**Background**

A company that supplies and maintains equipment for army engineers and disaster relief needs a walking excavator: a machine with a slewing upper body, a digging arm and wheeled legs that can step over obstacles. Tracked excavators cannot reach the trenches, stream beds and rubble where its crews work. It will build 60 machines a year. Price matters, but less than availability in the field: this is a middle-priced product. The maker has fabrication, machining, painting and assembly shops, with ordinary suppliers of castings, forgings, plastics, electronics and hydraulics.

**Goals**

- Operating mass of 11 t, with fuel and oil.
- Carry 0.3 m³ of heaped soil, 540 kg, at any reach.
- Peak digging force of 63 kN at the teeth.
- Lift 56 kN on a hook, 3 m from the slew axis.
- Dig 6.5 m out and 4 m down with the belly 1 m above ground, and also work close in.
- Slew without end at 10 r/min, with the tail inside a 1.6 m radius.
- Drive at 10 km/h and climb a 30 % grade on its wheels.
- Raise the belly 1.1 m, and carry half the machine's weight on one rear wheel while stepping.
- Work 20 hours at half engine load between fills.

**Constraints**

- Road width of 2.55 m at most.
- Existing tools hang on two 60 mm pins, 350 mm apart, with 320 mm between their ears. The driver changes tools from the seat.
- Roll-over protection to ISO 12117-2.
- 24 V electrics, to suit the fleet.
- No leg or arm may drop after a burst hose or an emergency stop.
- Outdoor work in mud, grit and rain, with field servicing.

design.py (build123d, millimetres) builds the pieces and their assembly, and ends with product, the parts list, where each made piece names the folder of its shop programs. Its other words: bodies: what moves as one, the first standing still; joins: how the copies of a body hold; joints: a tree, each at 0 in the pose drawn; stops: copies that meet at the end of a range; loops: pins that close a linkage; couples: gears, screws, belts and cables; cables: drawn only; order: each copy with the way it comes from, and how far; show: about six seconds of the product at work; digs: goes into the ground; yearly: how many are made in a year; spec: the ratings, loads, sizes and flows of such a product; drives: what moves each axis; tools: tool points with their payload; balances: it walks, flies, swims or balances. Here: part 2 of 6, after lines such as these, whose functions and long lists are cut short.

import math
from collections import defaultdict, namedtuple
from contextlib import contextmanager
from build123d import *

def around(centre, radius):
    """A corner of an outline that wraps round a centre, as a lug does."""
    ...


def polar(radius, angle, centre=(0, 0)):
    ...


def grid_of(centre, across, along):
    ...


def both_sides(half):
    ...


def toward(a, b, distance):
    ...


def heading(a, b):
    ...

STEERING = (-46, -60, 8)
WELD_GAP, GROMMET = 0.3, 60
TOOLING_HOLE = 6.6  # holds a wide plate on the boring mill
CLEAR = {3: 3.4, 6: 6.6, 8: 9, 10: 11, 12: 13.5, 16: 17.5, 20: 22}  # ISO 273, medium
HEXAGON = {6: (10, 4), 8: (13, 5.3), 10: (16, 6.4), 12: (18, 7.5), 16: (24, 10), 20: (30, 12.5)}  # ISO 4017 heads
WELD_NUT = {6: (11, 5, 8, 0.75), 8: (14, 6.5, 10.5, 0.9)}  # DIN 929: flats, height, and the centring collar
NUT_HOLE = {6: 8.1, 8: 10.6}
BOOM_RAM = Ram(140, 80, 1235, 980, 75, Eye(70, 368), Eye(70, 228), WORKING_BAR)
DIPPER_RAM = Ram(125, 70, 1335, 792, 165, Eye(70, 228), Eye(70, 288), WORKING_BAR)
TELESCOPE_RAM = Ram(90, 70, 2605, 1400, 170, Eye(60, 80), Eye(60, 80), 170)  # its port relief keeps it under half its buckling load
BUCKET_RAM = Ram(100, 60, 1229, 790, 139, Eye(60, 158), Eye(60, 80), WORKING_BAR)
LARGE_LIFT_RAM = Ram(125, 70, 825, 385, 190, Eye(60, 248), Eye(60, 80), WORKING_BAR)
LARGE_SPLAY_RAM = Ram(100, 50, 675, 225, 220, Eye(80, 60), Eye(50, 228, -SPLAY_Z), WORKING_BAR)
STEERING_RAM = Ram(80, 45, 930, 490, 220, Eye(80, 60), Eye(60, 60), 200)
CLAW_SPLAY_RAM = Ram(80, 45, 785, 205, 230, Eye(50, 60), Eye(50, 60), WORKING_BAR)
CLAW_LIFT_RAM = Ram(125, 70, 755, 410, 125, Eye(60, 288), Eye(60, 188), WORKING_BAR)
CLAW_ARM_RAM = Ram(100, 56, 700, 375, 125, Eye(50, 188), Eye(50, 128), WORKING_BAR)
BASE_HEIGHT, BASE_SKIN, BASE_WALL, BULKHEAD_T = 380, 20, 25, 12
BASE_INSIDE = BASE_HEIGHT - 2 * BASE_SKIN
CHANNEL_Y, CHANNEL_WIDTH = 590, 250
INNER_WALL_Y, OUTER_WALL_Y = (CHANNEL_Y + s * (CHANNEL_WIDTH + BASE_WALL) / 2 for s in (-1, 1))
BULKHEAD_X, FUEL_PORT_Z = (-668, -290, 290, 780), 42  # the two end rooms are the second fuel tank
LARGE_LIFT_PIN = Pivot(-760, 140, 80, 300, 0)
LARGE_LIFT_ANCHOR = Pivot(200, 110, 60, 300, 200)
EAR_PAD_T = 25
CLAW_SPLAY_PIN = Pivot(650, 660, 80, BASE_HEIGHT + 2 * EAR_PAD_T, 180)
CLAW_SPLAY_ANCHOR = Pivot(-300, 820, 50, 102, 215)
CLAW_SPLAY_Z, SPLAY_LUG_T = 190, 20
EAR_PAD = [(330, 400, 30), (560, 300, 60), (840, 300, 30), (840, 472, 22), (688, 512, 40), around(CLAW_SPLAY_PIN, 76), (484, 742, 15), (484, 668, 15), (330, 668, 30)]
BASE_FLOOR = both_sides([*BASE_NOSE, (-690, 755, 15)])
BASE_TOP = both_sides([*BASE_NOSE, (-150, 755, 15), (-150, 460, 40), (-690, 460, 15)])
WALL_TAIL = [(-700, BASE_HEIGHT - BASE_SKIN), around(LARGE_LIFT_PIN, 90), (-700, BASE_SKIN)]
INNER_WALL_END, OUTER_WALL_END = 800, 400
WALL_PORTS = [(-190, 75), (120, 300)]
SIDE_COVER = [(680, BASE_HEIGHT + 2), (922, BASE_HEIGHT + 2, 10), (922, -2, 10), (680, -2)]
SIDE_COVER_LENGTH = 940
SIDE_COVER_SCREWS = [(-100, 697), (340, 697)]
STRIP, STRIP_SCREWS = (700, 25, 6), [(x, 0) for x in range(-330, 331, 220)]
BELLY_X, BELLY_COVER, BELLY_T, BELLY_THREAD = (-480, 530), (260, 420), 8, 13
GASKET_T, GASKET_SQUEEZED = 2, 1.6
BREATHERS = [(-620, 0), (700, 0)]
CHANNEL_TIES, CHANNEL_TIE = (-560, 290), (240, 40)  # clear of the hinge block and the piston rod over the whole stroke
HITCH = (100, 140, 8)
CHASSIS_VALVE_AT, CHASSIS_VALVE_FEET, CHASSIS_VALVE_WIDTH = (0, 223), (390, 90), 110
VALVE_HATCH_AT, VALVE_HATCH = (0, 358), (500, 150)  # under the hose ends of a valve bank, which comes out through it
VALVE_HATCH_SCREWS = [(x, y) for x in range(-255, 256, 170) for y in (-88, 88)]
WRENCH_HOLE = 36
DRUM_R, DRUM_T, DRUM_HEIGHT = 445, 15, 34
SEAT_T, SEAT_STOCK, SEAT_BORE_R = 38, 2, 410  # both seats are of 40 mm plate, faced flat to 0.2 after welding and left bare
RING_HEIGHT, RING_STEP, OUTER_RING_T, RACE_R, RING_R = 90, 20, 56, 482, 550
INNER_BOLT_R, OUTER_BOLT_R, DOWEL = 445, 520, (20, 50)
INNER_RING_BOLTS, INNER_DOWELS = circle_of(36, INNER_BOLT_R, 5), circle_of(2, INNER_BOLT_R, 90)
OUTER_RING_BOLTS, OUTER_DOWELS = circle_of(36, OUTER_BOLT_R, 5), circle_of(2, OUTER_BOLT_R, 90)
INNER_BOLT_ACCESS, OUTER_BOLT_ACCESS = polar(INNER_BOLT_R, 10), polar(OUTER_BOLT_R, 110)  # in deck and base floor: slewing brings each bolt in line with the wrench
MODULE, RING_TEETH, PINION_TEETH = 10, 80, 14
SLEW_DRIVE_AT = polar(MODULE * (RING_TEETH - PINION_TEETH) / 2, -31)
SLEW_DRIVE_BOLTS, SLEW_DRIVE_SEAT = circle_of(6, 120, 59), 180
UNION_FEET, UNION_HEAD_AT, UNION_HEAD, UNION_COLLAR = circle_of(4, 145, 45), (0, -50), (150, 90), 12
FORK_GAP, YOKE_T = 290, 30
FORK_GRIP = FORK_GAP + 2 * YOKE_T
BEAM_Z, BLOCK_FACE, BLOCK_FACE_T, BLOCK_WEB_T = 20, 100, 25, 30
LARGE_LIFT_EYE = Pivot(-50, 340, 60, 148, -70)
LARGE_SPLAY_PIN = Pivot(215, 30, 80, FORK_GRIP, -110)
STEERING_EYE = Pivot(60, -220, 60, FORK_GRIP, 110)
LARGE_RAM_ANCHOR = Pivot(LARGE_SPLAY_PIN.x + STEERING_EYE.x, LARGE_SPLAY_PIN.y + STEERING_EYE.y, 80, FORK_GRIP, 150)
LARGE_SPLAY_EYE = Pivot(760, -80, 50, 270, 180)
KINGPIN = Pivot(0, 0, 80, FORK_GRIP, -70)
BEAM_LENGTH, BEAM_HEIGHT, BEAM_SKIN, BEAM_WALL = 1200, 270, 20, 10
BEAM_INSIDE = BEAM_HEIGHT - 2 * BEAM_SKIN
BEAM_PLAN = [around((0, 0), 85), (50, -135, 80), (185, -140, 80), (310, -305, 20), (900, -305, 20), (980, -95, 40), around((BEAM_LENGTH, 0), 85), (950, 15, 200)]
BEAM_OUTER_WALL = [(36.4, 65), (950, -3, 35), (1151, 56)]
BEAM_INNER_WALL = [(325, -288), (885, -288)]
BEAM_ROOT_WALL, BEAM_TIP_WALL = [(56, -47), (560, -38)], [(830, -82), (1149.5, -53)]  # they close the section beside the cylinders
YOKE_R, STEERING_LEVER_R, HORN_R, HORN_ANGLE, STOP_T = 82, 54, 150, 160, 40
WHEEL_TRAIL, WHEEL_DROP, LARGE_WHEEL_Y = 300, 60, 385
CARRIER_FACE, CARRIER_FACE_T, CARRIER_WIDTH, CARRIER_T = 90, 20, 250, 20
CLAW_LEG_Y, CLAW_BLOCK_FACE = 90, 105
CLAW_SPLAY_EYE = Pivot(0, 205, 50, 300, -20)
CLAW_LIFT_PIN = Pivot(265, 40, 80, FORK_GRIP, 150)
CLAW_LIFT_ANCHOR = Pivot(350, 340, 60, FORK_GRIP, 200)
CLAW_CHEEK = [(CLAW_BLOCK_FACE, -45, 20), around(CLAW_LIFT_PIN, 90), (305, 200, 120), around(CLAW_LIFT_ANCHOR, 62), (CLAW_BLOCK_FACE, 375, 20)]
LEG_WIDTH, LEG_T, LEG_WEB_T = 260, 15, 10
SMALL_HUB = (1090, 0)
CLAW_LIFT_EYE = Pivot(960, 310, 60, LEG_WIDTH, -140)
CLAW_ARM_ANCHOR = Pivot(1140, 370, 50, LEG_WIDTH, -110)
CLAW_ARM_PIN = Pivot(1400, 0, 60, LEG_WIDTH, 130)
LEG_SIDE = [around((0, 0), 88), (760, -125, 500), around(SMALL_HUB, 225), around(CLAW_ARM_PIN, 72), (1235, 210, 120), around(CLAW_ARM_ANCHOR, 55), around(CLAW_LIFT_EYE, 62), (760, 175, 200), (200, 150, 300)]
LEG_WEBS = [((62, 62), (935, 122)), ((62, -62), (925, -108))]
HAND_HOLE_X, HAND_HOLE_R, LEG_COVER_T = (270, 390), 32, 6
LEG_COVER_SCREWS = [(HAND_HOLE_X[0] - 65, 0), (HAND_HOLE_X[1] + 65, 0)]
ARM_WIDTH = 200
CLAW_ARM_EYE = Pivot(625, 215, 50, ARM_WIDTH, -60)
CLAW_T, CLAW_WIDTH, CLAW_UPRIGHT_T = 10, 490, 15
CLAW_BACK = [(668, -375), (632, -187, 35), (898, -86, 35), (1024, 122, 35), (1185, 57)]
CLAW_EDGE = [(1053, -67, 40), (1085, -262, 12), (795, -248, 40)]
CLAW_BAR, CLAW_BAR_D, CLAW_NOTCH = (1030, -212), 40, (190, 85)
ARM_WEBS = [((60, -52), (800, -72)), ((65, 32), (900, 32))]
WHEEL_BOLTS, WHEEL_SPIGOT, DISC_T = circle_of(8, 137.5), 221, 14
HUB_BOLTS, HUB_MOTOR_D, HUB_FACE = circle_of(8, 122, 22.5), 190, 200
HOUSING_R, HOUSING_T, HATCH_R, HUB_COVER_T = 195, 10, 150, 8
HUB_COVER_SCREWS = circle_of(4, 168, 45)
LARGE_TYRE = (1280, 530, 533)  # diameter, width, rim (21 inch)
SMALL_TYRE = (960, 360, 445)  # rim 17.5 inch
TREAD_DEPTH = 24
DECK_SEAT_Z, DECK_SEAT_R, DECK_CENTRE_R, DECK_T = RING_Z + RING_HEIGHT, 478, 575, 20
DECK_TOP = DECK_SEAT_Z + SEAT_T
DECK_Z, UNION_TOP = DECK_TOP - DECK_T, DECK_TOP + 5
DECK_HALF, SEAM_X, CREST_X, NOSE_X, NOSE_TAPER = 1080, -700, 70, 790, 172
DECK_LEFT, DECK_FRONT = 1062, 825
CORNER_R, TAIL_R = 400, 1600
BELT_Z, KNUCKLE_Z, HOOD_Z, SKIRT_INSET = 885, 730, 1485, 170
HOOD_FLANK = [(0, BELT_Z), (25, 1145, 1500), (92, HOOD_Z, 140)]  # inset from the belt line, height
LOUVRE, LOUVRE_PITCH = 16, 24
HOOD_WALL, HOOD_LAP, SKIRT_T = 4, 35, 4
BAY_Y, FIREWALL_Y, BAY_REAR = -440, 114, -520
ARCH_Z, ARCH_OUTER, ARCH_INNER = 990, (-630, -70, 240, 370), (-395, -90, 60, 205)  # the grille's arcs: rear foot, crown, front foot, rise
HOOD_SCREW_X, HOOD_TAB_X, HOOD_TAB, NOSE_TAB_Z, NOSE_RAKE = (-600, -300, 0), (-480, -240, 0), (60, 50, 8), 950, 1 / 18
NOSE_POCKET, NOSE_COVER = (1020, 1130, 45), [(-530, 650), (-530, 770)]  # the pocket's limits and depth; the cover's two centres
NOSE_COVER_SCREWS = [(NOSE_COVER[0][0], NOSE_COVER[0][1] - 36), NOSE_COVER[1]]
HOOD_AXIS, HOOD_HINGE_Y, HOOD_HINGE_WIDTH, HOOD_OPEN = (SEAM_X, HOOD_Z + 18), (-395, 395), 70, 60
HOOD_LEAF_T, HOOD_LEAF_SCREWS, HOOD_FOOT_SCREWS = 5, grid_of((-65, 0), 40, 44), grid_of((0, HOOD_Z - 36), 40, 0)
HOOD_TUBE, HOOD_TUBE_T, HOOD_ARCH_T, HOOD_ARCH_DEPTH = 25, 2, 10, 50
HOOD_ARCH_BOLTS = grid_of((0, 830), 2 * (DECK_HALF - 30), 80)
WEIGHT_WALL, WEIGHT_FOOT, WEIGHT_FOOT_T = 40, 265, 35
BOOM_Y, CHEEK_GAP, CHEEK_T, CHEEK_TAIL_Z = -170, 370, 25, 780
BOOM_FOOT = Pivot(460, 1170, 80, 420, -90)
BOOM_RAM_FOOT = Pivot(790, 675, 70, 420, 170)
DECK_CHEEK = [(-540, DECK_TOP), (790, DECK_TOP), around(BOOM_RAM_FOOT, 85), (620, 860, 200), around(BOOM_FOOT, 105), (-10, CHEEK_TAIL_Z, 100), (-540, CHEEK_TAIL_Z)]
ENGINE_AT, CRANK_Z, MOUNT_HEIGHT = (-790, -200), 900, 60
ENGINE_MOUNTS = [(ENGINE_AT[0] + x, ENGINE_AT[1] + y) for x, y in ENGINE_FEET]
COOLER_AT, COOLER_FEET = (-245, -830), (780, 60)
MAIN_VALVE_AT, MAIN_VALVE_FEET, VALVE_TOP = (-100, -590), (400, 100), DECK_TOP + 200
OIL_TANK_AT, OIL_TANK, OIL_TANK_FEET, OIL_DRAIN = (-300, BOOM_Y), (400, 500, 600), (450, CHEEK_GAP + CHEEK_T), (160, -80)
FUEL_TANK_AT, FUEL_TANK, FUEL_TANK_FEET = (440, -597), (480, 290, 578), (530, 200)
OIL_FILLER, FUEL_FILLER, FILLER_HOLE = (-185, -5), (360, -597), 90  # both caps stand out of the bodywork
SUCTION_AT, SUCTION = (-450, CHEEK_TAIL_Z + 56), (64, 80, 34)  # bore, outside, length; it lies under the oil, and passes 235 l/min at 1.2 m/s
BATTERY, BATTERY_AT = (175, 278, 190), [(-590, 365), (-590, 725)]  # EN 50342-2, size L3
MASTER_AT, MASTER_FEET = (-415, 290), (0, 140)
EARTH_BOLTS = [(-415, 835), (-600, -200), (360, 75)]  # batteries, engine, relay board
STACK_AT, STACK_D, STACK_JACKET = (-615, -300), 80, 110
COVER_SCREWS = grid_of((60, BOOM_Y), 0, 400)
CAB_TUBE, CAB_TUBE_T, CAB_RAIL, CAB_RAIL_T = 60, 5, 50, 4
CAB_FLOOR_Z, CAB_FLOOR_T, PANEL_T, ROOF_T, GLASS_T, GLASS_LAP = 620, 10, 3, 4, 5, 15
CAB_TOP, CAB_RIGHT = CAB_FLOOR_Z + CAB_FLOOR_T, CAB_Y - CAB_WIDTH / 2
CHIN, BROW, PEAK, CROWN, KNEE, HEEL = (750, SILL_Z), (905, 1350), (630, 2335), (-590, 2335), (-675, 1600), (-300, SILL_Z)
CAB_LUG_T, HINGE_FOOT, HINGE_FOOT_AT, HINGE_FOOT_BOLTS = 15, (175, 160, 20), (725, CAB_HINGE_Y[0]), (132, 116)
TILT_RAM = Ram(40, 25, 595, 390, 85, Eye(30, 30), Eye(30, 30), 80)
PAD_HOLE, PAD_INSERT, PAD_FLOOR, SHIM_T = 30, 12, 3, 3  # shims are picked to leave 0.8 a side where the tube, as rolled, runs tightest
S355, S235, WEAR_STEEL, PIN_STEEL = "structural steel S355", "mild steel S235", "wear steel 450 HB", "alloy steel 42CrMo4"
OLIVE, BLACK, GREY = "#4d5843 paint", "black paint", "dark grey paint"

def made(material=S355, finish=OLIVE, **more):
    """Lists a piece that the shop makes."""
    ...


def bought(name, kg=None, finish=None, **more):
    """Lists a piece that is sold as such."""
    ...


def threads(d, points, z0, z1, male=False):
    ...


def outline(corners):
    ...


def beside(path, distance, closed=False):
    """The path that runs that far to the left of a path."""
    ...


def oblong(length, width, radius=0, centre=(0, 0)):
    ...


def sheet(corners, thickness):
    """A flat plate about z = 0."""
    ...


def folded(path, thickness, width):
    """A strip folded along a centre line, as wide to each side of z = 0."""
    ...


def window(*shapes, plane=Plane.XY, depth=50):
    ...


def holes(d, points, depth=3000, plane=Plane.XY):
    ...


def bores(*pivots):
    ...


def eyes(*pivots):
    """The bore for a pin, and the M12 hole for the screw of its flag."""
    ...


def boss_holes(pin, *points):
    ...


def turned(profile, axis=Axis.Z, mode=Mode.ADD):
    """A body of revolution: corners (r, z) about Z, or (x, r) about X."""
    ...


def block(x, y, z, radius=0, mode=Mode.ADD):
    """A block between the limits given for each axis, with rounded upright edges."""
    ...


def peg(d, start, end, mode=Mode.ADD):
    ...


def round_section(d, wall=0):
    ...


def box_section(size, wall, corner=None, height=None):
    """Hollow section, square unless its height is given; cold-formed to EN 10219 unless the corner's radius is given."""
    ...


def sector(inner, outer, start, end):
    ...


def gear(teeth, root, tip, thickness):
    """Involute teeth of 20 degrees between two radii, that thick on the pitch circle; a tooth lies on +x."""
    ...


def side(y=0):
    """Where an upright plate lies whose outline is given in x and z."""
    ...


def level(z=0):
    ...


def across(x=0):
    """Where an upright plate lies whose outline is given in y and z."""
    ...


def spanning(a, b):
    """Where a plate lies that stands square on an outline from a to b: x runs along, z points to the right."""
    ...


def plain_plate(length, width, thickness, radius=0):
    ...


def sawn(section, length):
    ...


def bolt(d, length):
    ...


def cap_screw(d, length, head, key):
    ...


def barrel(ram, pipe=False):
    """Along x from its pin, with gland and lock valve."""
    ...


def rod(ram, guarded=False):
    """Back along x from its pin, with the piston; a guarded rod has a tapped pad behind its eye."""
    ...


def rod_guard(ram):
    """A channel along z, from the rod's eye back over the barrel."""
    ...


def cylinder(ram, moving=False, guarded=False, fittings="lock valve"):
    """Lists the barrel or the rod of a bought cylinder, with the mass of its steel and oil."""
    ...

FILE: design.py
@bought("large washer M8, 24 x 2", 0.006, OLIVE)
def make_hood_washer():
    return sawn(round_section(24, 7.8), 2)


@bought("ISO4032 M8")
def make_nut_8():
    with BuildPart() as piece:
        with BuildSketch():
            RegularPolygon(HEXAGON[8][0] / 2, 6, major_radius=False)
        extrude(amount=6.8)
        holes(8, [(0, 0)])
    return piece.part


def knurled_insert(bore):
    with BuildPart() as piece:
        turned([(PAD_HOLE / 2 + 0.04, 0), (PAD_HOLE / 2 + 0.04, PAD_INSERT), *bore])  # the knurl's crests, which bite 0.3 deep, are left off
    return piece.part


@bought("knurled steel insert 30 x 14, counterbored for M10", 0.06, "zinc steel", material="steel")
def make_pad_insert():
    return knurled_insert([(9, PAD_INSERT), (9, PAD_FLOOR), (5.25, PAD_FLOOR), (5.25, 0)])


@bought("knurled steel threaded insert M10, 30 x 14", 0.07, "zinc steel", material="steel", threads=threads(10, [(0, 0)], 0, PAD_INSERT))
def make_pad_nut():
    return knurled_insert([(5, PAD_INSERT), (5, 0)])


def weld_nut(d):
    flats, height, collar, collar_length = WELD_NUT[d]
    with BuildPart() as piece:
        with BuildSketch():
            RegularPolygon(flats / 2, 6, major_radius=False)
        extrude(amount=height)
        peg(collar, (0, 0, 0), (0, 0, -collar_length))
        holes(d, [(0, 0)])
    return piece.part


@bought("weld nut DIN 929 M6", 0.003, OLIVE, material="steel", threads=threads(6, [(0, 0)], -WELD_NUT[6][3], WELD_NUT[6][1]))
def make_weld_nut_6():
    return weld_nut(6)


@bought("weld nut DIN 929 M8", 0.005, OLIVE, material="steel", threads=threads(8, [(0, 0)], -WELD_NUT[8][3], WELD_NUT[8][1]))
def make_weld_nut_8():
    return weld_nut(8)


@bought("push-in rubber grommet 60 / 50", 0.02, "black rubber")
def make_grommet():
    with BuildPart() as piece:
        turned([(25, -12), (GROMMET / 2 - 2, -12), (GROMMET / 2 + 0.04, -8), (GROMMET / 2 + 0.04, 0), (36, 0), (36, 3), (25, 3)])
    return piece.part


@bought("ISO4762 M16x100")
def make_ring_screw():
    return cap_screw(16, 100, 24, 14)


@bought("ISO4762 M10x20")
def make_pad_screw():
    return cap_screw(10, 20, 16, 8)


@bought("ISO4762 M3x6")
def make_board_screw():
    return cap_screw(3, 6, 5.5, 2.5)


ARM_FITTINGS = "lock valve and built-in position sensor 24 V 0.1 A"


@cylinder(BOOM_RAM, fittings=ARM_FITTINGS)
def make_boom_barrel():
    return barrel(BOOM_RAM, pipe=True)


@cylinder(BOOM_RAM, moving=True, fittings=ARM_FITTINGS)
def make_boom_rod():
    return rod(BOOM_RAM)


@cylinder(DIPPER_RAM, fittings=ARM_FITTINGS)
def make_dipper_barrel():
    return barrel(DIPPER_RAM, pipe=True)


@cylinder(DIPPER_RAM, moving=True, fittings=ARM_FITTINGS)
def make_dipper_rod():
    return rod(DIPPER_RAM)


@cylinder(TELESCOPE_RAM, fittings=ARM_FITTINGS)
def make_telescope_barrel():
    return barrel(TELESCOPE_RAM)


@cylinder(TELESCOPE_RAM, moving=True, fittings=ARM_FITTINGS)
def make_telescope_rod():
    return rod(TELESCOPE_RAM)


@cylinder(BUCKET_RAM, fittings=ARM_FITTINGS)
def make_bucket_barrel():
    return barrel(BUCKET_RAM, pipe=True)


@cylinder(BUCKET_RAM, moving=True, fittings=ARM_FITTINGS)
def make_bucket_rod():
    return rod(BUCKET_RAM)


@cylinder(LARGE_LIFT_RAM)
def make_large_lift_barrel():
    return barrel(LARGE_LIFT_RAM)


@cylinder(LARGE_LIFT_RAM, moving=True)
def make_large_lift_rod():
    return rod(LARGE_LIFT_RAM)


@cylinder(LARGE_SPLAY_RAM)
def make_large_splay_barrel():
    return barrel(LARGE_SPLAY_RAM)


@cylinder(LARGE_SPLAY_RAM, moving=True)
def make_large_splay_rod():
    return rod(LARGE_SPLAY_RAM)


@cylinder(STEERING_RAM)
def make_steering_barrel():
    return barrel(STEERING_RAM)


@cylinder(STEERING_RAM, moving=True)
def make_steering_rod():
    return rod(STEERING_RAM)


@cylinder(CLAW_SPLAY_RAM)
def make_claw_splay_barrel():
    return barrel(CLAW_SPLAY_RAM)


@cylinder(CLAW_SPLAY_RAM, moving=True)
def make_claw_splay_rod():
    return rod(CLAW_SPLAY_RAM)


@cylinder(CLAW_LIFT_RAM)
def make_claw_lift_barrel():
    return barrel(CLAW_LIFT_RAM)


@cylinder(CLAW_LIFT_RAM, moving=True, guarded=True)
def make_claw_lift_rod():
    return rod(CLAW_LIFT_RAM, guarded=True)


@cylinder(CLAW_ARM_RAM)
def make_claw_arm_barrel():
    return barrel(CLAW_ARM_RAM)


@cylinder(CLAW_ARM_RAM, moving=True, guarded=True)
def make_claw_arm_rod():
    return rod(CLAW_ARM_RAM, guarded=True)


TILT_FITTINGS = "lock valve and a mechanical safety catch at full stroke"


@cylinder(TILT_RAM, fittings=TILT_FITTINGS)
def make_tilt_barrel():
    return barrel(TILT_RAM)


@cylinder(TILT_RAM, moving=True, fittings=TILT_FITTINGS)
def make_tilt_rod():
    return rod(TILT_RAM)


@made(S235)
def make_lift_guard():
    return rod_guard(CLAW_LIFT_RAM)


@made(S235)
def make_arm_guard():
    return rod_guard(CLAW_ARM_RAM)


@bought("grease nipple DIN 71412 A M10", 0.01, "zinc steel", threads=threads(10, [(0, 0)], 0, -8, male=True))
def make_grease_nipple():
    with BuildPart() as piece:
        turned([(0, -8), (5, -8), (5, 0), (2.5, 6), (2.5, 9), (3.3, 11), (2, 13), (0, 13)])
        with BuildSketch():
            RegularPolygon(6.5, 6, major_radius=False)
        extrude(amount=4)
    return piece.part


# ------------------------------------------------------------------ Base

CLAW_SPLAY_PINS = (CLAW_SPLAY_PIN, CLAW_SPLAY_PIN._replace(y=-CLAW_SPLAY_PIN.y))
BELLY_SCREWS = [(i * (BELLY_COVER[0] - 40) / 2, j * (BELLY_COVER[1] - 40) / 4) for i in (-1, 0, 1) for j in range(-2, 3) if i or abs(j) == 2]
BELLY_TAPPINGS = [(x + u, v) for x in BELLY_X for u, v in BELLY_SCREWS]


@made()
def make_base_floor():
    with BuildPart() as piece:
        sheet(BASE_FLOOR, BASE_SKIN)
        bores(*CLAW_SPLAY_PINS)
        for x in BELLY_X:
            window(oblong(BELLY_COVER[0] - 90, BELLY_COVER[1] - 90, 40, (x, 0)))
        for d, depth in ((10, BELLY_THREAD), (8.5, BELLY_THREAD + 3)):  # blind, so that no fuel passes the gaskets
            holes(d, BELLY_TAPPINGS, depth, Plane.XY.offset(-BASE_SKIN / 2))
        holes(12, UNION_FEET + both_sides(grid_of(CHASSIS_VALVE_AT, *CHASSIS_VALVE_FEET)))
        window(*(oblong(*VALVE_HATCH, 40, at) for at in both_sides([VALVE_HATCH_AT])))
        holes(10, both_sides(SIDE_COVER_SCREWS + [(VALVE_HATCH_AT[0] + x, VALVE_HATCH_AT[1] + y) for x, y in VALVE_HATCH_SCREWS]))
        holes(WRENCH_HOLE, both_sides([OUTER_BOLT_ACCESS]))
    return piece.part


@made()
def make_base_top():
    with BuildPart() as piece:
        sheet(BASE_TOP, BASE_SKIN)
        bores(*CLAW_SPLAY_PINS)
        window(oblong(480, 680, 90))
        holes(16, BREATHERS)
        holes(10, both_sides(SIDE_COVER_SCREWS))
    return piece.part


@made()
def make_ear_pad():
    """Doubles a claw leg's ear, and carries its load back over the inner wall."""
    with BuildPart() as piece:
        sheet(EAR_PAD, EAR_PAD_T)
        eyes(CLAW_SPLAY_PIN)
        window([around((x, INNER_WALL_Y), 18) for x in (500, 740)])  # a slot weld on the wall's line
        holes(TOOLING_HOLE, [(365, 430), (365, 635), (805, 335)])
    return piece.part


def base_wall(end):
    with BuildPart() as piece:
        sheet([(end, BASE_SKIN), (end, BASE_HEIGHT - BASE_SKIN), *WALL_TAIL], BASE_WALL)
        eyes(LARGE_LIFT_PIN, LARGE_LIFT_ANCHOR)
        window(*(oblong(160, 76, 15, centre) for centre in WALL_PORTS))
    return piece.part


@made()
def make_inner_wall():
    return base_wall(INNER_WALL_END)


@made()
def make_outer_wall():
    return base_wall(OUTER_WALL_END)


@made()
def make_bulkhead():
    with BuildPart() as piece:
        sheet(oblong(2 * INNER_WALL_Y - BASE_WALL, BASE_INSIDE), BULKHEAD_T)
        holes(16, [(0, FUEL_PORT_Z - BASE_HEIGHT / 2)])
    return piece.part


@bought("self-sealing fuel coupling M16", 0.1, "zinc steel", threads=threads(16, [(0, 0)], 0, -12, male=True))
def make_fuel_coupling():
    with BuildPart() as piece:
        add(bolt(16, 12))
        peg(18, (0, 0, 0), (0, 0, 40))
    return piece.part


@bought("fuel tank breather with float valve, M16", 0.1, "zinc steel", threads=threads(16, [(0, 0)], 0, -16, male=True))
def make_breather():
    with BuildPart() as piece:
        add(bolt(16, 16))
        peg(24, (0, 0, 10), (0, 0, 32))
    return piece.part


@made()
def make_channel_tie():
    """Across a lift cylinder's channel, against the twist of a splayed leg."""
    return plain_plate(CHANNEL_WIDTH, *CHANNEL_TIE)


@made()
def make_base_rib():
    return plain_plate(50, BASE_INSIDE, 20)


@made()
def make_splay_anchor_lug():
    wall = OUTER_WALL_Y + BASE_WALL / 2
    with BuildPart() as piece:
        sheet([(CLAW_SPLAY_ANCHOR.x - 150, wall), (CLAW_SPLAY_ANCHOR.x + 45, wall), around(CLAW_SPLAY_ANCHOR, 45)], SPLAY_LUG_T)
        eyes(CLAW_SPLAY_ANCHOR)
    return piece.part


@made()
def make_ring_drum():
    """One of two rolled halves."""
    with BuildPart() as piece:
        extrude(sector(DRUM_R - DRUM_T / 2, DRUM_R + DRUM_T / 2, 0.05, 179.95), amount=DRUM_HEIGHT / 2, both=True)
    return piece.part


@made()
def make_ring_seat():
    with BuildPart() as piece:
        Cylinder(RACE_R, SEAT_T)
        Hole(SEAT_BORE_R)
        holes(16, INNER_RING_BOLTS)
        holes(DOWEL[0], INNER_DOWELS)
    return piece.part


@made()
def make_hitch_socket():
    return sawn(box_section(HITCH[0], HITCH[2]), HITCH[1])


@made(S235)
def make_belly_cover():
    with BuildPart() as piece:
        sheet(oblong(*BELLY_COVER, 20), BELLY_T)
        holes(CLEAR[10], BELLY_SCREWS)
    return piece.part


@made(S235)
def make_valve_hatch():
    with BuildPart() as piece:
        sheet(oblong(VALVE_HATCH[0] + 50, VALVE_HATCH[1] + 56, 20), BELLY_T)
        holes(CLEAR[10], VALVE_HATCH_SCREWS)
    return piece.part


@made("rubber NBR", "black rubber")
def make_belly_gasket():
    with BuildPart() as piece:
        sheet(oblong(*BELLY_COVER, 20), GASKET_T)
        window(oblong(BELLY_COVER[0] - 90, BELLY_COVER[1] - 90, 40))
        holes(CLEAR[10], BELLY_SCREWS)
    return piece.part


@made(S235)
def make_side_cover():
    """A channel along z over the claw leg's splay cylinder; turned over, it fits the other side."""
    with BuildPart() as piece:
        folded([(y, z - BASE_HEIGHT / 2, *r) for y, z, *r in SIDE_COVER], SKIRT_T, SIDE_COVER_LENGTH)
        window(oblong(140, 180, 65, (0, SIDE_COVER_LENGTH / 2)), plane=Plane.YZ.offset(SIDE_COVER[1][0]))
        holes(CLEAR[10], [(y, x) for x, y in SIDE_COVER_SCREWS], plane=Plane.XZ)
        holes(CLEAR[6], [(y, x) for x, y in STRIP_SCREWS], plane=Plane.YZ)
    return piece.part


@made(S235)
def make_panel_strip():
    """Screwed behind a long panel, against drumming."""
    with BuildPart() as piece:
        sheet(oblong(*STRIP[:2]), STRIP[2])
        holes(6, STRIP_SCREWS)
    return piece.part


@bought("chassis valve bank, pilot-operated and spring-centred: 6 leg sections of 350 bar, 2 wheel sections of 420 bar with their own inlet, CAN driver 24 V 6 A", 42, GREY)
def make_chassis_valve():
    with BuildPart() as piece:
        block((-210, 210), (-60, 60), (0, 10), 8)
        block((-172, 172), (-CHASSIS_VALVE_WIDTH / 2, CHASSIS_VALVE_WIDTH / 2), (10, 140))
        for x in range(-147, 148, 42):
            peg(36, (x, 0, 140), (x, 0, 215))
        holes(CLEAR[12], grid_of((0, 0), *CHASSIS_VALVE_FEET))
    return piece.part


UNION = "rotary union, 8 passages, 420 bar, with slip ring 24 V 20 A and CAN"


@bought(UNION, 38, GREY)
def make_union_body():
    with BuildPart() as piece:
        turned([(0, 0), (162, 0), (162, 10), (90, 10), (90, 400), (55, 400), (55, 40), (0, 40)])
        holes(CLEAR[12], UNION_FEET)
    return piece.part


def union_head(out=0):
    return oblong(UNION_HEAD[0] + 2 * out, UNION_HEAD[1] + 2 * out, 25 + out, UNION_HEAD_AT)


@bought(UNION, 24, "steel")
def make_union_spindle():
    with BuildPart() as piece:
        turned([(0, 40.5), (54.9, 40.5), (54.9, 401), (75, 401), (75, 475), (125, 475), (125, 500), (0, 500)])
        extrude(level(500) * outline(union_head()), amount=UNION_TOP - BASE_SKIN - 500)
    return piece.part


@made("rubber NBR", "black rubber")
def make_union_collar():
    """The deck turns the union's spindle by this alone, so that the slewing ring's play and the frames' tolerances don't load it."""
    with BuildPart() as piece:
        sheet(union_head(UNION_COLLAR + 0.04), DECK_T)
        window(union_head(-0.04))
    return piece.part


SLEWING_RING = "four-point ball slewing bearing 1100 x 90 with lip seals and inner gear, module 10, 80 teeth"


@bought(SLEWING_RING, 125, "blackened steel")
def make_toothed_ring():
    pitch, height = MODULE * RING_TEETH / 2, RING_HEIGHT - RING_STEP
    with BuildPart() as piece:
        turned([(0, 0), (RACE_R, 0), (RACE_R, 38), (RACE_R + 12, 50), (RACE_R, 62), (RACE_R, height), (0, height)])
        extrude(gear(RING_TEETH, pitch - 0.5 * MODULE, pitch + 1.5 * MODULE, 18.6), amount=height, mode=Mode.SUBTRACT)
        holes(CLEAR[16], INNER_RING_BOLTS)
        holes(DOWEL[0], INNER_DOWELS)
    return piece.part


@bought(SLEWING_RING, 120, OLIVE)
def make_outer_ring():
    race, low = RACE_R + 0.2, RING_HEIGHT - OUTER_RING_T
    with BuildPart() as piece:
        turned([(race, low), (RING_R, low), (RING_R, RING_HEIGHT), (race, RING_HEIGHT), (race, 62), (race + 12, 50), (race, 38)])
        holes(CLEAR[16], OUTER_RING_BOLTS)
        holes(DOWEL[0], OUTER_DOWELS)
    return piece.part


@bought("dowel pin ISO 8734, 20 m6 x 50", 0.12, "steel", material="steel")
def make_ring_dowel():
    with BuildPart() as piece:
        Cylinder(DOWEL[0] / 2 + 0.01, DOWEL[1])
        chamfer(piece.edges().filter_by(GeomType.CIRCLE), 1.5)
    return piece.part


# ------------------------------------------------------------------ Large legs

YOKE_Z = (FORK_GAP + YOKE_T) / 2
LARGE_HUB = (WHEEL_TRAIL, -WHEEL_DROP)
CARRIER_BACK = CARRIER_FACE + CARRIER_FACE_T


@made()
def make_block_web():
    with BuildPart() as piece:
        sheet([around((0, 0), 95), (BLOCK_FACE, BEAM_Z - FORK_GRIP / 2), (BLOCK_FACE, BEAM_Z + FORK_GRIP / 2 + 35, 20), around(LARGE_LIFT_EYE, 54)], BLOCK_WEB_T)
        boss_holes(80, (0, 0))
        eyes(LARGE_LIFT_EYE)
    return piece.part


@made()
def make_block_face():
    with BuildPart() as piece:
        sheet(oblong(310, FORK_GAP, centre=(-35, 0)), BLOCK_FACE_T)
        window(oblong(50, 200, 12, (-102, 83)))
    return piece.part


@made()
def make_block_yoke():
    with BuildPart() as piece:
        sheet([(BLOCK_FACE, 130, 10), (BLOCK_FACE, -200, 10), around(LARGE_RAM_ANCHOR, 72), around(LARGE_SPLAY_PIN, 92)], YOKE_T)
        eyes(LARGE_SPLAY_PIN, LARGE_RAM_ANCHOR)
    return piece.part


@made()
def make_beam_flange():
    with BuildPart() as piece:
        sheet(BEAM_PLAN, BEAM_SKIN)
        boss_holes(80, (0, 0), (BEAM_LENGTH, 0))
        eyes(LARGE_SPLAY_EYE)
    return piece.part


@made()
def make_beam_outer_web():
    with BuildPart() as piece:
        folded(BEAM_OUTER_WALL, BEAM_WALL, BEAM_INSIDE)
    return piece.part


@made()
def make_beam_inner_web():
    return plain_plate(math.dist(*BEAM_INNER_WALL), BEAM_INSIDE, BEAM_WALL)


@made()
def make_beam_root_web():
    return plain_plate(math.dist(*BEAM_ROOT_WALL), BEAM_INSIDE, BEAM_WALL)

@made()
def make_beam_tip_web():
    with BuildPart() as piece:
        sheet(oblong(math.dist(*BEAM_TIP_WALL), BEAM_INSIDE), BEAM_WALL)
        window(oblong(120, 60, 26, (40, -30)))  # for the wheel's hoses
    return piece.part


@made()
def make_steering_stop():
    """About the kingpin. The yoke's horn meets one flank, and at the other lock its lever meets the next."""
    horn = HORN_ANGLE + STEERING[2]
    lever = heading(KINGPIN, STEERING_EYE) - math.degrees(math.acos((YOKE_R - STEERING_LEVER_R) / math.hypot(*STEERING_EYE[:2]))) + STEERING[1]
    apex = polar(YOKE_R / math.cos(math.radians(horn - lever)), horn)
    with BuildPart() as piece:
        sheet([(*apex, 4), (*polar(HORN_R + 20, horn), 5), (-HORN_R - 45, -40, 10), (*polar(85, lever + 90, apex), 5)], STOP_T)
    return piece.part


@made()
def make_carrier_yoke():
    with BuildPart() as piece:
        sheet([around(KINGPIN, YOKE_R), around(STEERING_EYE, STEERING_LEVER_R), (CARRIER_FACE, -150), (CARRIER_FACE, 100)], YOKE_T)
        sheet([(0, 0), (CARRIER_FACE, 100), (-115, 100, 25), (*polar(HORN_R, HORN_ANGLE), 5)], YOKE_T)
        eyes(KINGPIN, STEERING_EYE)
    return piece.part


@made()
def make_carrier_face():
    low, high = -WHEEL_DROP - HOUSING_R, FORK_GRIP / 2 + 12
    with BuildPart() as piece:
        sheet(oblong(CARRIER_WIDTH - 20, high - low, 10, (0, (low + high) / 2)), CARRIER_FACE_T)
        window(oblong(50, 80, 22, (-70, -WHEEL_DROP)))
    return piece.part


def carrier_side():
    sheet([(CARRIER_BACK, -WHEEL_DROP - HOUSING_R), around(LARGE_HUB, HOUSING_R), (CARRIER_BACK, -WHEEL_DROP + HOUSING_R)], CARRIER_T)


def hub_seat(centre):
    holes(HUB_MOTOR_D + WELD_GAP, [centre])
    holes(CLEAR[16], [(centre[0] + x, centre[1] + y) for x, y in HUB_BOLTS])


def hub_hatch(centre):
    holes(2 * HATCH_R, [centre])
    holes(10, [(centre[0] + x, centre[1] + y) for x, y in HUB_COVER_SCREWS])


@made()
def make_carrier_hub_plate():
    with BuildPart() as piece:
        carrier_side()
        hub_seat(LARGE_HUB)
    return piece.part


@made()
def make_carrier_hatch_plate():
    with BuildPart() as piece:
        carrier_side()
        hub_hatch(LARGE_HUB)
    return piece.part


@made()
def make_carrier_wrap():
    outer = HOUSING_R - 8
    with BuildPart() as piece:
        extrude(sector(outer - HOUSING_T, outer, -90, 90), amount=CARRIER_WIDTH / 2 - CARRIER_T, both=True)
        for s in (-1, 1):
            sheet(oblong(WHEEL_TRAIL - CARRIER_BACK, HOUSING_T, centre=((CARRIER_BACK - WHEEL_TRAIL) / 2, s * (outer - HOUSING_T / 2))), CARRIER_WIDTH - 2 * CARRIER_T)
    return piece.part


# ------------------------------------------------------------------ Claw legs

LEG_INSIDE, ARM_INSIDE = LEG_WIDTH - 2 * LEG_T, ARM_WIDTH - 2 * LEG_T
CLAW_BLOCK_BACK = CLAW_BLOCK_FACE - YOKE_T


@made()
def make_claw_block_face():
    with BuildPart() as piece:
        sheet(oblong(FORK_GRIP + 20, BASE_INSIDE - 20, 10), YOKE_T)
        window(oblong(110, 56, 15, (45, 88)))
    return piece.part


@made()
def make_claw_block_rib():
    with BuildPart() as piece:
        sheet([(CLAW_BLOCK_BACK, -90), (CLAW_BLOCK_BACK, 268), (-65, 255, 50), around((-25, 0), 95)], YOKE_T)
        eyes(CLAW_SPLAY_EYE)
        boss_holes(80, (0, 0))
        window(oblong(80, 100, centre=(CLAW_BLOCK_BACK, 0)))
    return piece.part


@made()
def make_splay_lever():
    with BuildPart() as piece:
        sheet([(CLAW_BLOCK_BACK, 70), (CLAW_BLOCK_BACK, 255), around(CLAW_SPLAY_EYE, 45), (-30, 100, 20)], SPLAY_LUG_T)
        holes(CLAW_SPLAY_EYE.d, [CLAW_SPLAY_EYE])
    return piece.part


@made()
def make_claw_block_cheek():
    with BuildPart() as piece:
        sheet(CLAW_CHEEK, YOKE_T)
        eyes(CLAW_LIFT_PIN, CLAW_LIFT_ANCHOR)
        holes(TOOLING_HOLE, [(135, 0), (135, 335), (265, 200)])
    return piece.part


def leg_side():
    sheet(LEG_SIDE, LEG_T)
    boss_holes(80, (0, 0))
    eyes(CLAW_LIFT_EYE, CLAW_ARM_ANCHOR, CLAW_ARM_PIN)


@made()
def make_leg_hub_plate():
    with BuildPart() as piece:
        leg_side()
        hub_seat(SMALL_HUB)
        window([around((x, 0), HAND_HOLE_R) for x in HAND_HOLE_X])
        holes(10, LEG_COVER_SCREWS)
    return piece.part


@made(S235)
def make_leg_cover():
    """Over the hand hole by which the wheel's hoses are threaded."""
    with BuildPart() as piece:
        sheet([around(toward(a, b, 30), HAND_HOLE_R + 22) for a, b in (LEG_COVER_SCREWS, LEG_COVER_SCREWS[::-1])], LEG_COVER_T)
        holes(CLEAR[10], LEG_COVER_SCREWS)
    return piece.part


@made()
def make_leg_hatch_plate():
    with BuildPart() as piece:
        leg_side()
        hub_hatch(SMALL_HUB)
    return piece.part


@made()
def make_leg_top_web():
    length = math.dist(*LEG_WEBS[0])
    with BuildPart() as piece:
        sheet(oblong(length, LEG_INSIDE), LEG_WEB_T)
        window(oblong(150, 110, 40, (130 - length / 2, 0)))
    return piece.part


@made()
def make_leg_bottom_web():
    return plain_plate(math.dist(*LEG_WEBS[1]), LEG_INSIDE, LEG_WEB_T)


@made()
def make_leg_drum():
    """Open toward the beam, where the hoses come in."""
    with BuildPart() as piece:
        extrude(sector(HOUSING_R - HOUSING_T, HOUSING_R, -143, 139), amount=LEG_INSIDE / 2, both=True)
    return piece.part


@made()
def make_arm_side():
    back = beside(CLAW_BACK, CLAW_T / 2)
    with BuildPart() as piece:
        sheet([around((0, 0), 72), (690, -90, 40), toward(back[2], back[1], 170), back[2], toward(back[2], back[3], 150), (790, 110, 100), around(CLAW_ARM_EYE, 55), (450, 90, 250)], LEG_T)
        boss_holes(60, (0, 0))
        eyes(CLAW_ARM_EYE)
        holes(TOOLING_HOLE, [(480, 70), (760, 80)])
    return piece.part


@made()
def make_arm_bottom_web():
    return plain_plate(math.dist(*ARM_WEBS[0]), ARM_INSIDE, LEG_WEB_T)


@made()
def make_arm_top_web():
    return plain_plate(math.dist(*ARM_WEBS[1]), ARM_INSIDE, LEG_WEB_T)


@made()
def make_claw_back():
    """Both lips are cut to an M, with a point at each upright."""
    width, depth = CLAW_NOTCH
    with BuildPart() as piece:
        folded(CLAW_BACK, CLAW_T, CLAW_WIDTH)
        for tip, root in ((CLAW_BACK[0], CLAW_BACK[1]), (CLAW_BACK[-1], CLAW_BACK[-2])):
            lip = Plane(spanning(toward(tip, root, -1), toward(tip, root, 1)))
            middles = [s * (CLAW_WIDTH - 40) / 4 for s in (-1, 1)]
            window(*([(-1, y - width / 2), (depth, y, 20), (-1, y + width / 2)] for y in middles), plane=lip, depth=CLAW_T)
    return piece.part


@made(WEAR_STEEL)
def make_claw_upright():
    with BuildPart() as piece:
        sheet(beside(CLAW_BACK, -CLAW_T / 2) + CLAW_EDGE, CLAW_UPRIGHT_T)
        holes(CLAW_BAR_D + WELD_GAP, [CLAW_BAR])
    return piece.part


@made()
def make_claw_bar():
    return sawn(round_section(CLAW_BAR_D), CLAW_WIDTH - 10)


# ------------------------------------------------------------------ Wheels

HUB_DRIVE = "wheel drive: two-speed axial piston motor 35/17 cm3, 400 bar, planetary gearbox 40:1, spring brake, taper bearings, face seal, speed sensor"


@bought(HUB_DRIVE, 55, OLIVE, threads=threads(16, HUB_BOLTS, 0, 32))
def make_hub_motor():
    with BuildPart() as piece:
        turned([(0, -170), (70, -170), (75, -165), (75, -50), (HUB_MOTOR_D / 2 - 2, -40), (HUB_MOTOR_D / 2, -36), (HUB_MOTOR_D / 2, 0), (142, 0), (142, 45), (120, 60), (120, 110), (70, 110), (70, 230), (85, 230), (85, 260), (0, 260)])
        holes(16, HUB_BOLTS, 32)
    return piece.part


@bought(HUB_DRIVE, 45, OLIVE, threads=threads(20, WHEEL_BOLTS, HUB_FACE, HUB_FACE - 30))
def make_hub():
    spigot = WHEEL_SPIGOT / 2 - 0.1
    with BuildPart() as piece:
        turned([(70.1, 110.2), (120, 110.2), (120, HUB_FACE - 30), (162, HUB_FACE - 30), (162, HUB_FACE), (spigot, HUB_FACE), (spigot, 310), (spigot - 10, 320), (25, 320), (25, 328), (0, 328),
                (0, 260.2), (85.2, 260.2), (85.2, 229.8), (70.1, 229.8)])
        holes(20, WHEEL_BOLTS)
    return piece.part


@made(S235)
def make_hub_cover():
    with BuildPart() as piece:
        Cylinder(HOUSING_R - 6, HUB_COVER_T)
        holes(CLEAR[10], HUB_COVER_SCREWS)
    return piece.part


def bead_half(size):
    return round(0.39 * size[1])


def rim(size, disc_z):
    """About the tyre's middle, with the disc's inner face at disc_z."""
    seat, half = size[2] / 2, bead_half(size)
    flange = [(seat, half), (seat + 36, half), (seat + 42, half + 16), (seat + 30, half + 20), (seat + 22, half + 10), (seat + 4, half + 10), (seat, half + 22), (seat - 10, half + 22)]
    disc = [(seat - 10, disc_z + DISC_T), (WHEEL_SPIGOT / 2, disc_z + DISC_T), (WHEEL_SPIGOT / 2, disc_z), (seat - 10, disc_z)]
    with BuildPart() as piece:
        turned([*flange, *disc, *((r, -z) for r, z in reversed(flange))])
        holes(CLEAR[20], WHEEL_BOLTS)
    return piece.part


def tyre(size, shoulder, pitches, lugs):
    """Lugs are outlines seen on the tread: along it, and across."""
    outer, half, seat, bead = size[0] / 2, size[1] / 2, size[2] / 2, bead_half(size)
    crown, belly, camber = outer - TREAD_DEPTH, (outer + seat) / 2, size[1] / 24
    wall = [(crown + 3, half / 3, size[1]), (crown - camber, half - 18, shoulder), (belly, half, size[1] / 3), (seat + 45, bead), (seat + 0.1, bead)]
    cap = [(outer, half / 3), (outer - camber / 2, half - shoulder), (outer - camber / 2 - shoulder / 4, half - shoulder / 4 - 6), (outer - camber - shoulder / 2 - 45, half + 1), (belly + 35, half - 30), (crown - 50, half - 100)]
    step = 360 / pitches
    with BuildPart() as row:
        revolve(Plane.XZ.rotated((0, 0, -30)) * outline(both_sides(cap)), Axis.Z, 60)
        extrude([Plane.YZ * outline(lug) for lug in lugs], amount=outer + 10, mode=Mode.INTERSECT)
    with BuildPart() as pitch:
        revolve(Plane.XZ.rotated((0, 0, -50)) * outline(both_sides(wall)), Axis.Z, 100)
        add([row.part.rotate(Axis.Z, k * step - 1) for k in (-1, 0, 1)])
        extrude(outline([(0, 0), (size[0], 0), polar(size[0], step)]), amount=size[1], both=True, mode=Mode.INTERSECT)
    skin = [face for face in pitch.faces() if face.geom_type != GeomType.PLANE or abs(face.center().dot(face.normal_at())) > 0.01]  # all but its two radial ends
    with BuildPart() as piece:
        add(Solid(Shell([face.rotate(Axis.Z, k * step) for k in range(pitches) for face in skin])), clean=False)
    return piece.part


LARGE_WHEEL, SMALL_WHEEL = "wheel: cross-country tyre 1300x530-533 on steel rim", "wheel: lug tyre 14-17.5 on steel rim"


@bought(LARGE_WHEEL, 70, OLIVE, material="steel")
def make_large_rim():
    return rim(LARGE_TYRE, CARRIER_WIDTH / 2 + HUB_FACE - LARGE_WHEEL_Y)


@bought(LARGE_WHEEL, 150, "#45433f rubber", material="rubber")
def make_large_tyre():
    diamond = lambda u, v: [(u - 62, v), (u, v - 46), (u + 62, v), (u, v + 46)]
    shoulders = [[(82, s * 134), (138, s * 176), (122, s * 280), (36, s * 280), (26, s * 176)] for s in (-1, 1)]
    return tyre(LARGE_TYRE, 110, 24, [diamond(0, 0), diamond(82, 60), diamond(82, -60), diamond(0, 120), diamond(0, -120), *shoulders])


@bought(SMALL_WHEEL, 35, OLIVE, material="steel")
def make_small_rim():
    return rim(SMALL_TYRE, 0)


@bought(SMALL_WHEEL, 65, "#45433f rubber", material="rubber")
def make_small_tyre():
    bar = [(-62, -22), (-20, -22), (-20, 35), (35, 95), (35, 200), (-35, 200), (-35, 105), (-62, 55)]
    return tyre(SMALL_TYRE, 45, 22, [bar, [(u + 68, -v) for u, v in bar]])


# ------------------------------------------------------------------ Deck, skirt and hoods

CORNER = (SEAM_X, DECK_HALF - CORNER_R)
TAIL_SWEEP = math.degrees(math.asin(CORNER[1] / (TAIL_R - CORNER_R)))
TAIL_CENTRE = polar(TAIL_R - CORNER_R, -TAIL_SWEEP, CORNER)
FLANK_LEAN = 90 - heading(*HOOD_FLANK[:2])
LINING = beside(HOOD_FLANK[:2], -HOOD_WALL - 0.05)  # the skirt's outside, which the hoods lap
SKIRT = [toward(*LINING, HOOD_LAP), (*toward(*LINING, KNUCKLE_Z - BELT_Z), 12), (SKIRT_INSET, DECK_TOP)]
SKIRT_INSIDE = [p[:2] for p in beside(SKIRT, SKIRT_T)]
RIGHT_SKIRT_AT = across((SEAM_X + CREST_X) / 2 + 1)
HOOD_SCREW = toward(*HOOD_FLANK[:2], HOOD_LAP / 2)
HOOD_NUT = toward(*SKIRT_INSIDE[:2], HOOD_LAP / 2)
WEIGHT_BOLTS = [polar(TAIL_R - WEIGHT_FOOT + 32, 180 + a, TAIL_CENTRE) for a in (-30, -8, 8, 30)]
TAIL_LAMP_ANGLES, STEP_X, STEP_LENGTH = (-32, 32), -200, 500


def on_flank(x, spot=HOOD_SCREW):
    """A face on the right flank, at that inset and height, with z pointing out."""
    return Pos(x, spot[0] - DECK_HALF, spot[1]) * Rot(90 - FLANK_LEAN, 0, 0)


def on_tail(angle, spot=HOOD_SCREW):
    return Pos(*TAIL_CENTRE) * Rot(0, 0, angle - 90) * Pos(0, DECK_HALF - TAIL_R) * on_flank(0, spot)


TAIL_LAMP_SEATS = [on_tail(a, toward(*LINING, -70)) for a in TAIL_LAMP_ANGLES]
CATCH_SEAT = on_tail(0, toward(*LINING, -22))
NOSE_SEAT = Plane((NOSE_X - (NOSE_TAB_Z - BELT_Z) * NOSE_RAKE, 0, NOSE_TAB_Z), (-NOSE_RAKE, 0, 1), (1, 0, NOSE_RAKE)).location
HOOD_TAB_SEATS = [Pos(0, BAY_Y - (SKIRT_T + HOOD_TAB[1]) / 2) * seat for seat in (*(Pos(x, 0, HOOD_Z) for x in HOOD_TAB_X), NOSE_SEAT)]
SIDE_HOOD_SEATS = [*(on_flank(x) for x in HOOD_SCREW_X), *HOOD_TAB_SEATS]
REAR_HOOD_SEATS = [Pos(SEAM_X + u, y + v, HOOD_Z) for y in HOOD_HINGE_Y for u, v in HOOD_LEAF_SCREWS]
SKIRT_STRIP_SEAT = on_flank(RIGHT_SKIRT_AT.position.X, toward(*beside(SKIRT, SKIRT_T / 2)[:2], 166))


def round_the_tail(section):
    """A section (inset, height) carried round both corners and the arc between them."""
    for centre, radius, start, sweep_by in ((CORNER, CORNER_R, 90, 90 - TAIL_SWEEP), (TAIL_CENTRE, TAIL_R, 180 - TAIL_SWEEP, 2 * TAIL_SWEEP), ((CORNER[0], -CORNER[1]), CORNER_R, 180 + TAIL_SWEEP, 90 - TAIL_SWEEP)):
        face = Pos(*centre) * Rot(0, 0, start) * side() * outline([(radius - p[0], *p[1:]) for p in section])
        revolve(face, Axis((*centre, 0), (0, 0, 1)), sweep_by)


def on_the_right(section):
    return [(p[0] - DECK_HALF, *p[1:]) for p in section]


def slots(rows, width=LOUVRE):
    """Louvres (from, to, height) with round ends."""
    return [[around((a + width / 2, z), width / 2), around((b - width / 2, z), width / 2)] for a, b, z in rows]


def arch_louvres():
    def reach(arc, z):
        rear, crown, front, rise = arc
        share = (1 - ((z - ARCH_Z) / rise) ** 2.4) ** (1 / 2.4)
        return round(crown + (rear - crown) * share), round(crown + (front - crown) * share)

    rows = []
    for z in range(ARCH_Z, ARCH_Z + ARCH_OUTER[3], LOUVRE_PITCH):
        rear, front = reach(ARCH_OUTER, z)
        rows += [(rear, reach(ARCH_INNER, z)[0], z), (reach(ARCH_INNER, z)[1], front, z)] if z < ARCH_Z + ARCH_INNER[3] else [(rear, front, z)]
    return rows


def deck_tappings(centre):
    """For all that is screwed down on the deck: in its thick centre, or in the floor round it."""
    tappings = {
        10: [p for at in BATTERY_AT for p in grid_of(at, 0, BATTERY[1] + 50)] + grid_of(MASTER_AT, *MASTER_FEET) + EARTH_BOLTS,
        12: ENGINE_MOUNTS + grid_of(COOLER_AT, *COOLER_FEET) + grid_of(MAIN_VALVE_AT, *MAIN_VALVE_FEET) + grid_of(FUEL_TANK_AT, *FUEL_TANK_FEET),
        16: WEIGHT_BOLTS + grid_of(HINGE_FOOT_AT, *HINGE_FOOT_BOLTS) + [(SLEW_DRIVE_AT[0] + x, SLEW_DRIVE_AT[1] + y) for x, y in SLEW_DRIVE_BOLTS],
    }
    for d, points in tappings.items():
        holes(d, [p for p in points if (math.hypot(*p) < DECK_CENTRE_R) == centre])


@made()
def make_deck_centre():
    """The slewing ring's upper seat, let into the floor and flush with its top."""
    with BuildPart() as piece:
        turned([(0, SEAT_T / 2), (DECK_CENTRE_R, SEAT_T / 2), (DECK_CENTRE_R, -SEAT_T / 2), (DECK_SEAT_R, -SEAT_T / 2), (DECK_SEAT_R, -SEAT_T / 2 - SEAT_STOCK), (0, -SEAT_T / 2 - SEAT_STOCK)])
        holes(16, OUTER_RING_BOLTS)
        holes(DOWEL[0], OUTER_DOWELS)
        holes(20, [INNER_BOLT_ACCESS])
        holes(SLEW_DRIVE_SEAT, [SLEW_DRIVE_AT])
        window(union_head(UNION_COLLAR))
        deck_tappings(centre=True)
    return piece.part


@made()
def make_deck_floor():
    edge, notch = SKIRT_INSET - 8, CHEEK_GAP / 2 - 12
    right = edge - DECK_HALF
    with BuildPart() as piece:
        sheet([(SEAM_X, right), (CREST_X, right), (NOSE_X, right + NOSE_TAPER), (NOSE_X, BAY_Y), (DECK_FRONT, BAY_Y + 35), (DECK_FRONT, BOOM_Y - notch, 10), (660, BOOM_Y - notch, 50), (660, BOOM_Y + notch, 50),
               (DECK_FRONT, BOOM_Y + notch, 10), (DECK_FRONT, DECK_LEFT), (SEAM_X, DECK_LEFT), CORNER, (SEAM_X - 260, 420), (SEAM_X - 260, -420), (SEAM_X, -CORNER[1])], DECK_T)
        round_the_tail(oblong(CORNER_R - edge, DECK_T, centre=((CORNER_R + edge) / 2, 0)))
        holes(2 * DECK_CENTRE_R + WELD_GAP, [(0, 0)])
        holes(100, [ENGINE_AT])  # under the sump's drain plug
        deck_tappings(centre=False)
    return piece.part


@made()
def make_deck_cheek():
    with BuildPart() as piece:
        sheet(DECK_CHEEK, CHEEK_T)
        eyes(BOOM_FOOT, BOOM_RAM_FOOT)
        for x, _ in grid_of(OIL_TANK_AT, OIL_TANK_FEET[0], 0):
            peg(12, (x, CHEEK_TAIL_Z, 0), (x, CHEEK_TAIL_Z - 20, 0), Mode.SUBTRACT)
            peg(10.2, (x, CHEEK_TAIL_Z, 0), (x, CHEEK_TAIL_Z - 26, 0), Mode.SUBTRACT)
    return piece.part


@made()
def make_cheek_tie():
    return plain_plate(CHEEK_GAP, 300, 15)


@made()
def make_front_sill():
    return plain_plate(DECK_LEFT - BOOM_Y - CHEEK_GAP / 2 - CHEEK_T - 60, 40, 8)


@made(S235)
def make_left_skirt():
    back = beside([HEEL, KNEE], CAB_TUBE / 2 + 10)
    with BuildPart() as piece:
        sheet([(SEAM_X + 2, DECK_Z), (DECK_FRONT, DECK_Z), (DECK_FRONT, CAB_TOP + 18, 15), (*back[0], 40), (*toward(*back, 895), 10), (SEAM_X + 2, HOOD_Z - 15)], 6)
    return piece.part


@made(S235)
def make_right_skirt():
    """Folded along z, which runs forward."""
    length = CREST_X - SEAM_X - 2
    upright, chamfered = (Plane(spanning(*on_the_right(beside(SKIRT, SKIRT_T / 2))[k:k + 2]) * Rot(0, 0, 90)) for k in (0, 1))
    with BuildPart() as piece:
        folded(on_the_right(beside(SKIRT, SKIRT_T / 2)), SKIRT_T, length)
        window(*slots([(a, b, z) for a, b in ((-325, -105), (-95, 125), (135, 355)) for z in range(-50, 31, 20)], 12), plane=upright, depth=5)
        window(*slots([(a, b, z) for a, b in ((-270, 20), (90, 355)) for z in range(0, 81, 20)], 12), plane=chamfered, depth=5)
        holes(NUT_HOLE[8], [(x, 0) for x in HOOD_SCREW_X], 20, Plane(RIGHT_SKIRT_AT.inverse() * on_flank(0)))
        holes(CLEAR[6], STRIP_SCREWS, 10, Plane(RIGHT_SKIRT_AT.inverse() * SKIRT_STRIP_SEAT))
    return piece.part


def nose_facet(k):
    """Plane and outline of the inside of the skirt's upright (0) or chamfer (1), where the deck narrows."""
    edge = on_the_right([toward(*SKIRT_INSIDE[:2], HOOD_LAP + 2), *SKIRT_INSIDE[1:]])[k:k + 2]
    run = Vector(NOSE_X - SKIRT_T - CREST_X, NOSE_TAPER, 0)
    high, low = (Vector(CREST_X, *p) for p in edge)
    plane = Plane(low, run, run.cross(high - low))
    return plane.location * level(SKIRT_T / 2), [tuple(plane.to_local_coords(p))[:2] for p in (low, low + run, high + run, high)]


@made(S235)
def make_nose_skirt():
    with BuildPart() as piece:
        sheet(nose_facet(0)[1], SKIRT_T)
        window(*slots([(20, 170, z) for z in range(44, 125, 20)], 12))
    return piece.part


@made(S235)
def make_nose_chamfer():
    with BuildPart() as piece:
        sheet(nose_facet(1)[1], SKIRT_T)
        window(*slots([(10, 170, z) for z in range(115, 196, 20)], 12))
    return piece.part


@made(S235)
def make_nose_plate():
    edge = on_the_right([toward(*SKIRT_INSIDE[:2], HOOD_LAP + 2), SKIRT_INSIDE[1], (SKIRT_INSET + 6, DECK_TOP)])
    with BuildPart() as piece:
        sheet([*((y + NOSE_TAPER, z) for y, z in edge), (BAY_Y - SKIRT_T / 2, DECK_TOP), (BAY_Y - SKIRT_T / 2, edge[0][1])], SKIRT_T)
        holes(50, NOSE_COVER[:1])
        holes(6, NOSE_COVER_SCREWS)
    return piece.part


@made(S235)
def make_nose_cover():
    """Over the hole by which the deck is hosed out."""
    with BuildPart() as piece:
        sheet([around(at, r) for at, r in zip(NOSE_COVER, (48, 18))], PANEL_T)
        holes(CLEAR[6], NOSE_COVER_SCREWS)
    return piece.part


@made(S235)
def make_hood_tab():
    with BuildPart() as piece:
        sheet(oblong(*HOOD_TAB[:2]), HOOD_TAB[2])
        holes(8, [(0, 0)])
    return piece.part


BAY_TOP, COVER_FRONT, COVER_Y = HOOD_Z - 6, 205, (FIREWALL_Y + BAY_Y) / 2 + 3


@made(S235)
def make_bay_wall():
    with BuildPart() as piece:
        sheet([(BAY_REAR, DECK_TOP), (NOSE_X, DECK_TOP), (NOSE_X, BELT_Z), (NOSE_X - 16, 1160, 20), (245, BAY_TOP, 500), (BAY_REAR, BAY_TOP, 10)], SKIRT_T)
        window(oblong(560, 620, 60, (-150, 1010)))
    return piece.part


@made(S235)
def make_firewall():
    with BuildPart() as piece:
        sheet([(BAY_REAR, DECK_TOP), (COVER_FRONT - 10, DECK_TOP), (COVER_FRONT - 10, BAY_TOP, 20), (BAY_REAR, BAY_TOP, 10)], SKIRT_T)
        holes(SUCTION[1] + 20, [SUCTION_AT])
    return piece.part


@made(S235)
def make_cover_bar():
    with BuildPart() as piece:
        sheet([(x, y) for x, y in oblong(50, FIREWALL_Y - BAY_Y - SKIRT_T, centre=(COVER_SCREWS[0][0], (FIREWALL_Y + BAY_Y) / 2))], 12)
        holes(10, COVER_SCREWS)
    return piece.part


@made(S235)
def make_centre_cover():
    top, middle = BAY_TOP + PANEL_T / 2, COVER_Y
    with BuildPart() as piece:
        folded([(SEAM_X + 2, top), (COVER_FRONT, top, 8), (COVER_FRONT, top - 260)], PANEL_T, FIREWALL_Y - BAY_Y)
        holes(CLEAR[10], [(x, middle - y) for x, y in COVER_SCREWS], plane=Plane.XZ)
        for d, (x, y) in ((STACK_JACKET + 20, STACK_AT), (FILLER_HOLE, OIL_FILLER)):
            holes(d, [(x, middle - y)], plane=Plane.XZ)
        window(oblong(44, HOOD_HINGE_WIDTH + 20, centre=(SEAM_X, middle - HOOD_HINGE_Y[0])), plane=Plane(side(top)))
    return piece.part


def under_hood(depth):
    """Half the hood's section at its seam, that far under its outside: inset and height."""
    return beside([*HOOD_FLANK, (CORNER_R, HOOD_Z)], -depth)[:-1]


def arched(half):
    right = on_the_right(half)
    return right + [(-y, *more) for y, *more in reversed(right)]


@made(S235)
def make_hood_arch():
    """Stands on the counterweight's ends, and carries the rear hood's hinges and the side hood's rear edge."""
    inset, foot = DECK_HALF - DECK_LEFT + 1, HOOD_ARCH_BOLTS[0][1] - 20
    outside = arched([(inset, foot), (inset, 1020), *under_hood(HOOD_Z - BAY_TOP)[1:]])
    with BuildPart() as piece:
        sheet(outside + beside(outside, -HOOD_ARCH_DEPTH)[::-1], HOOD_ARCH_T)
        holes(CLEAR[8], HOOD_ARCH_BOLTS)
        holes(8, [(y + u, z) for y in HOOD_HINGE_Y for u, z in HOOD_FOOT_SCREWS])
    return piece.part


HOOD_FRAME_LINE = [(inset + 2, *more) for inset, *more in under_hood(HOOD_WALL + HOOD_TUBE / 2)]
HOOD_FRAME = arched([toward(*HOOD_FRAME_LINE[:2], HOOD_LAP + 15), *HOOD_FRAME_LINE[1:]])
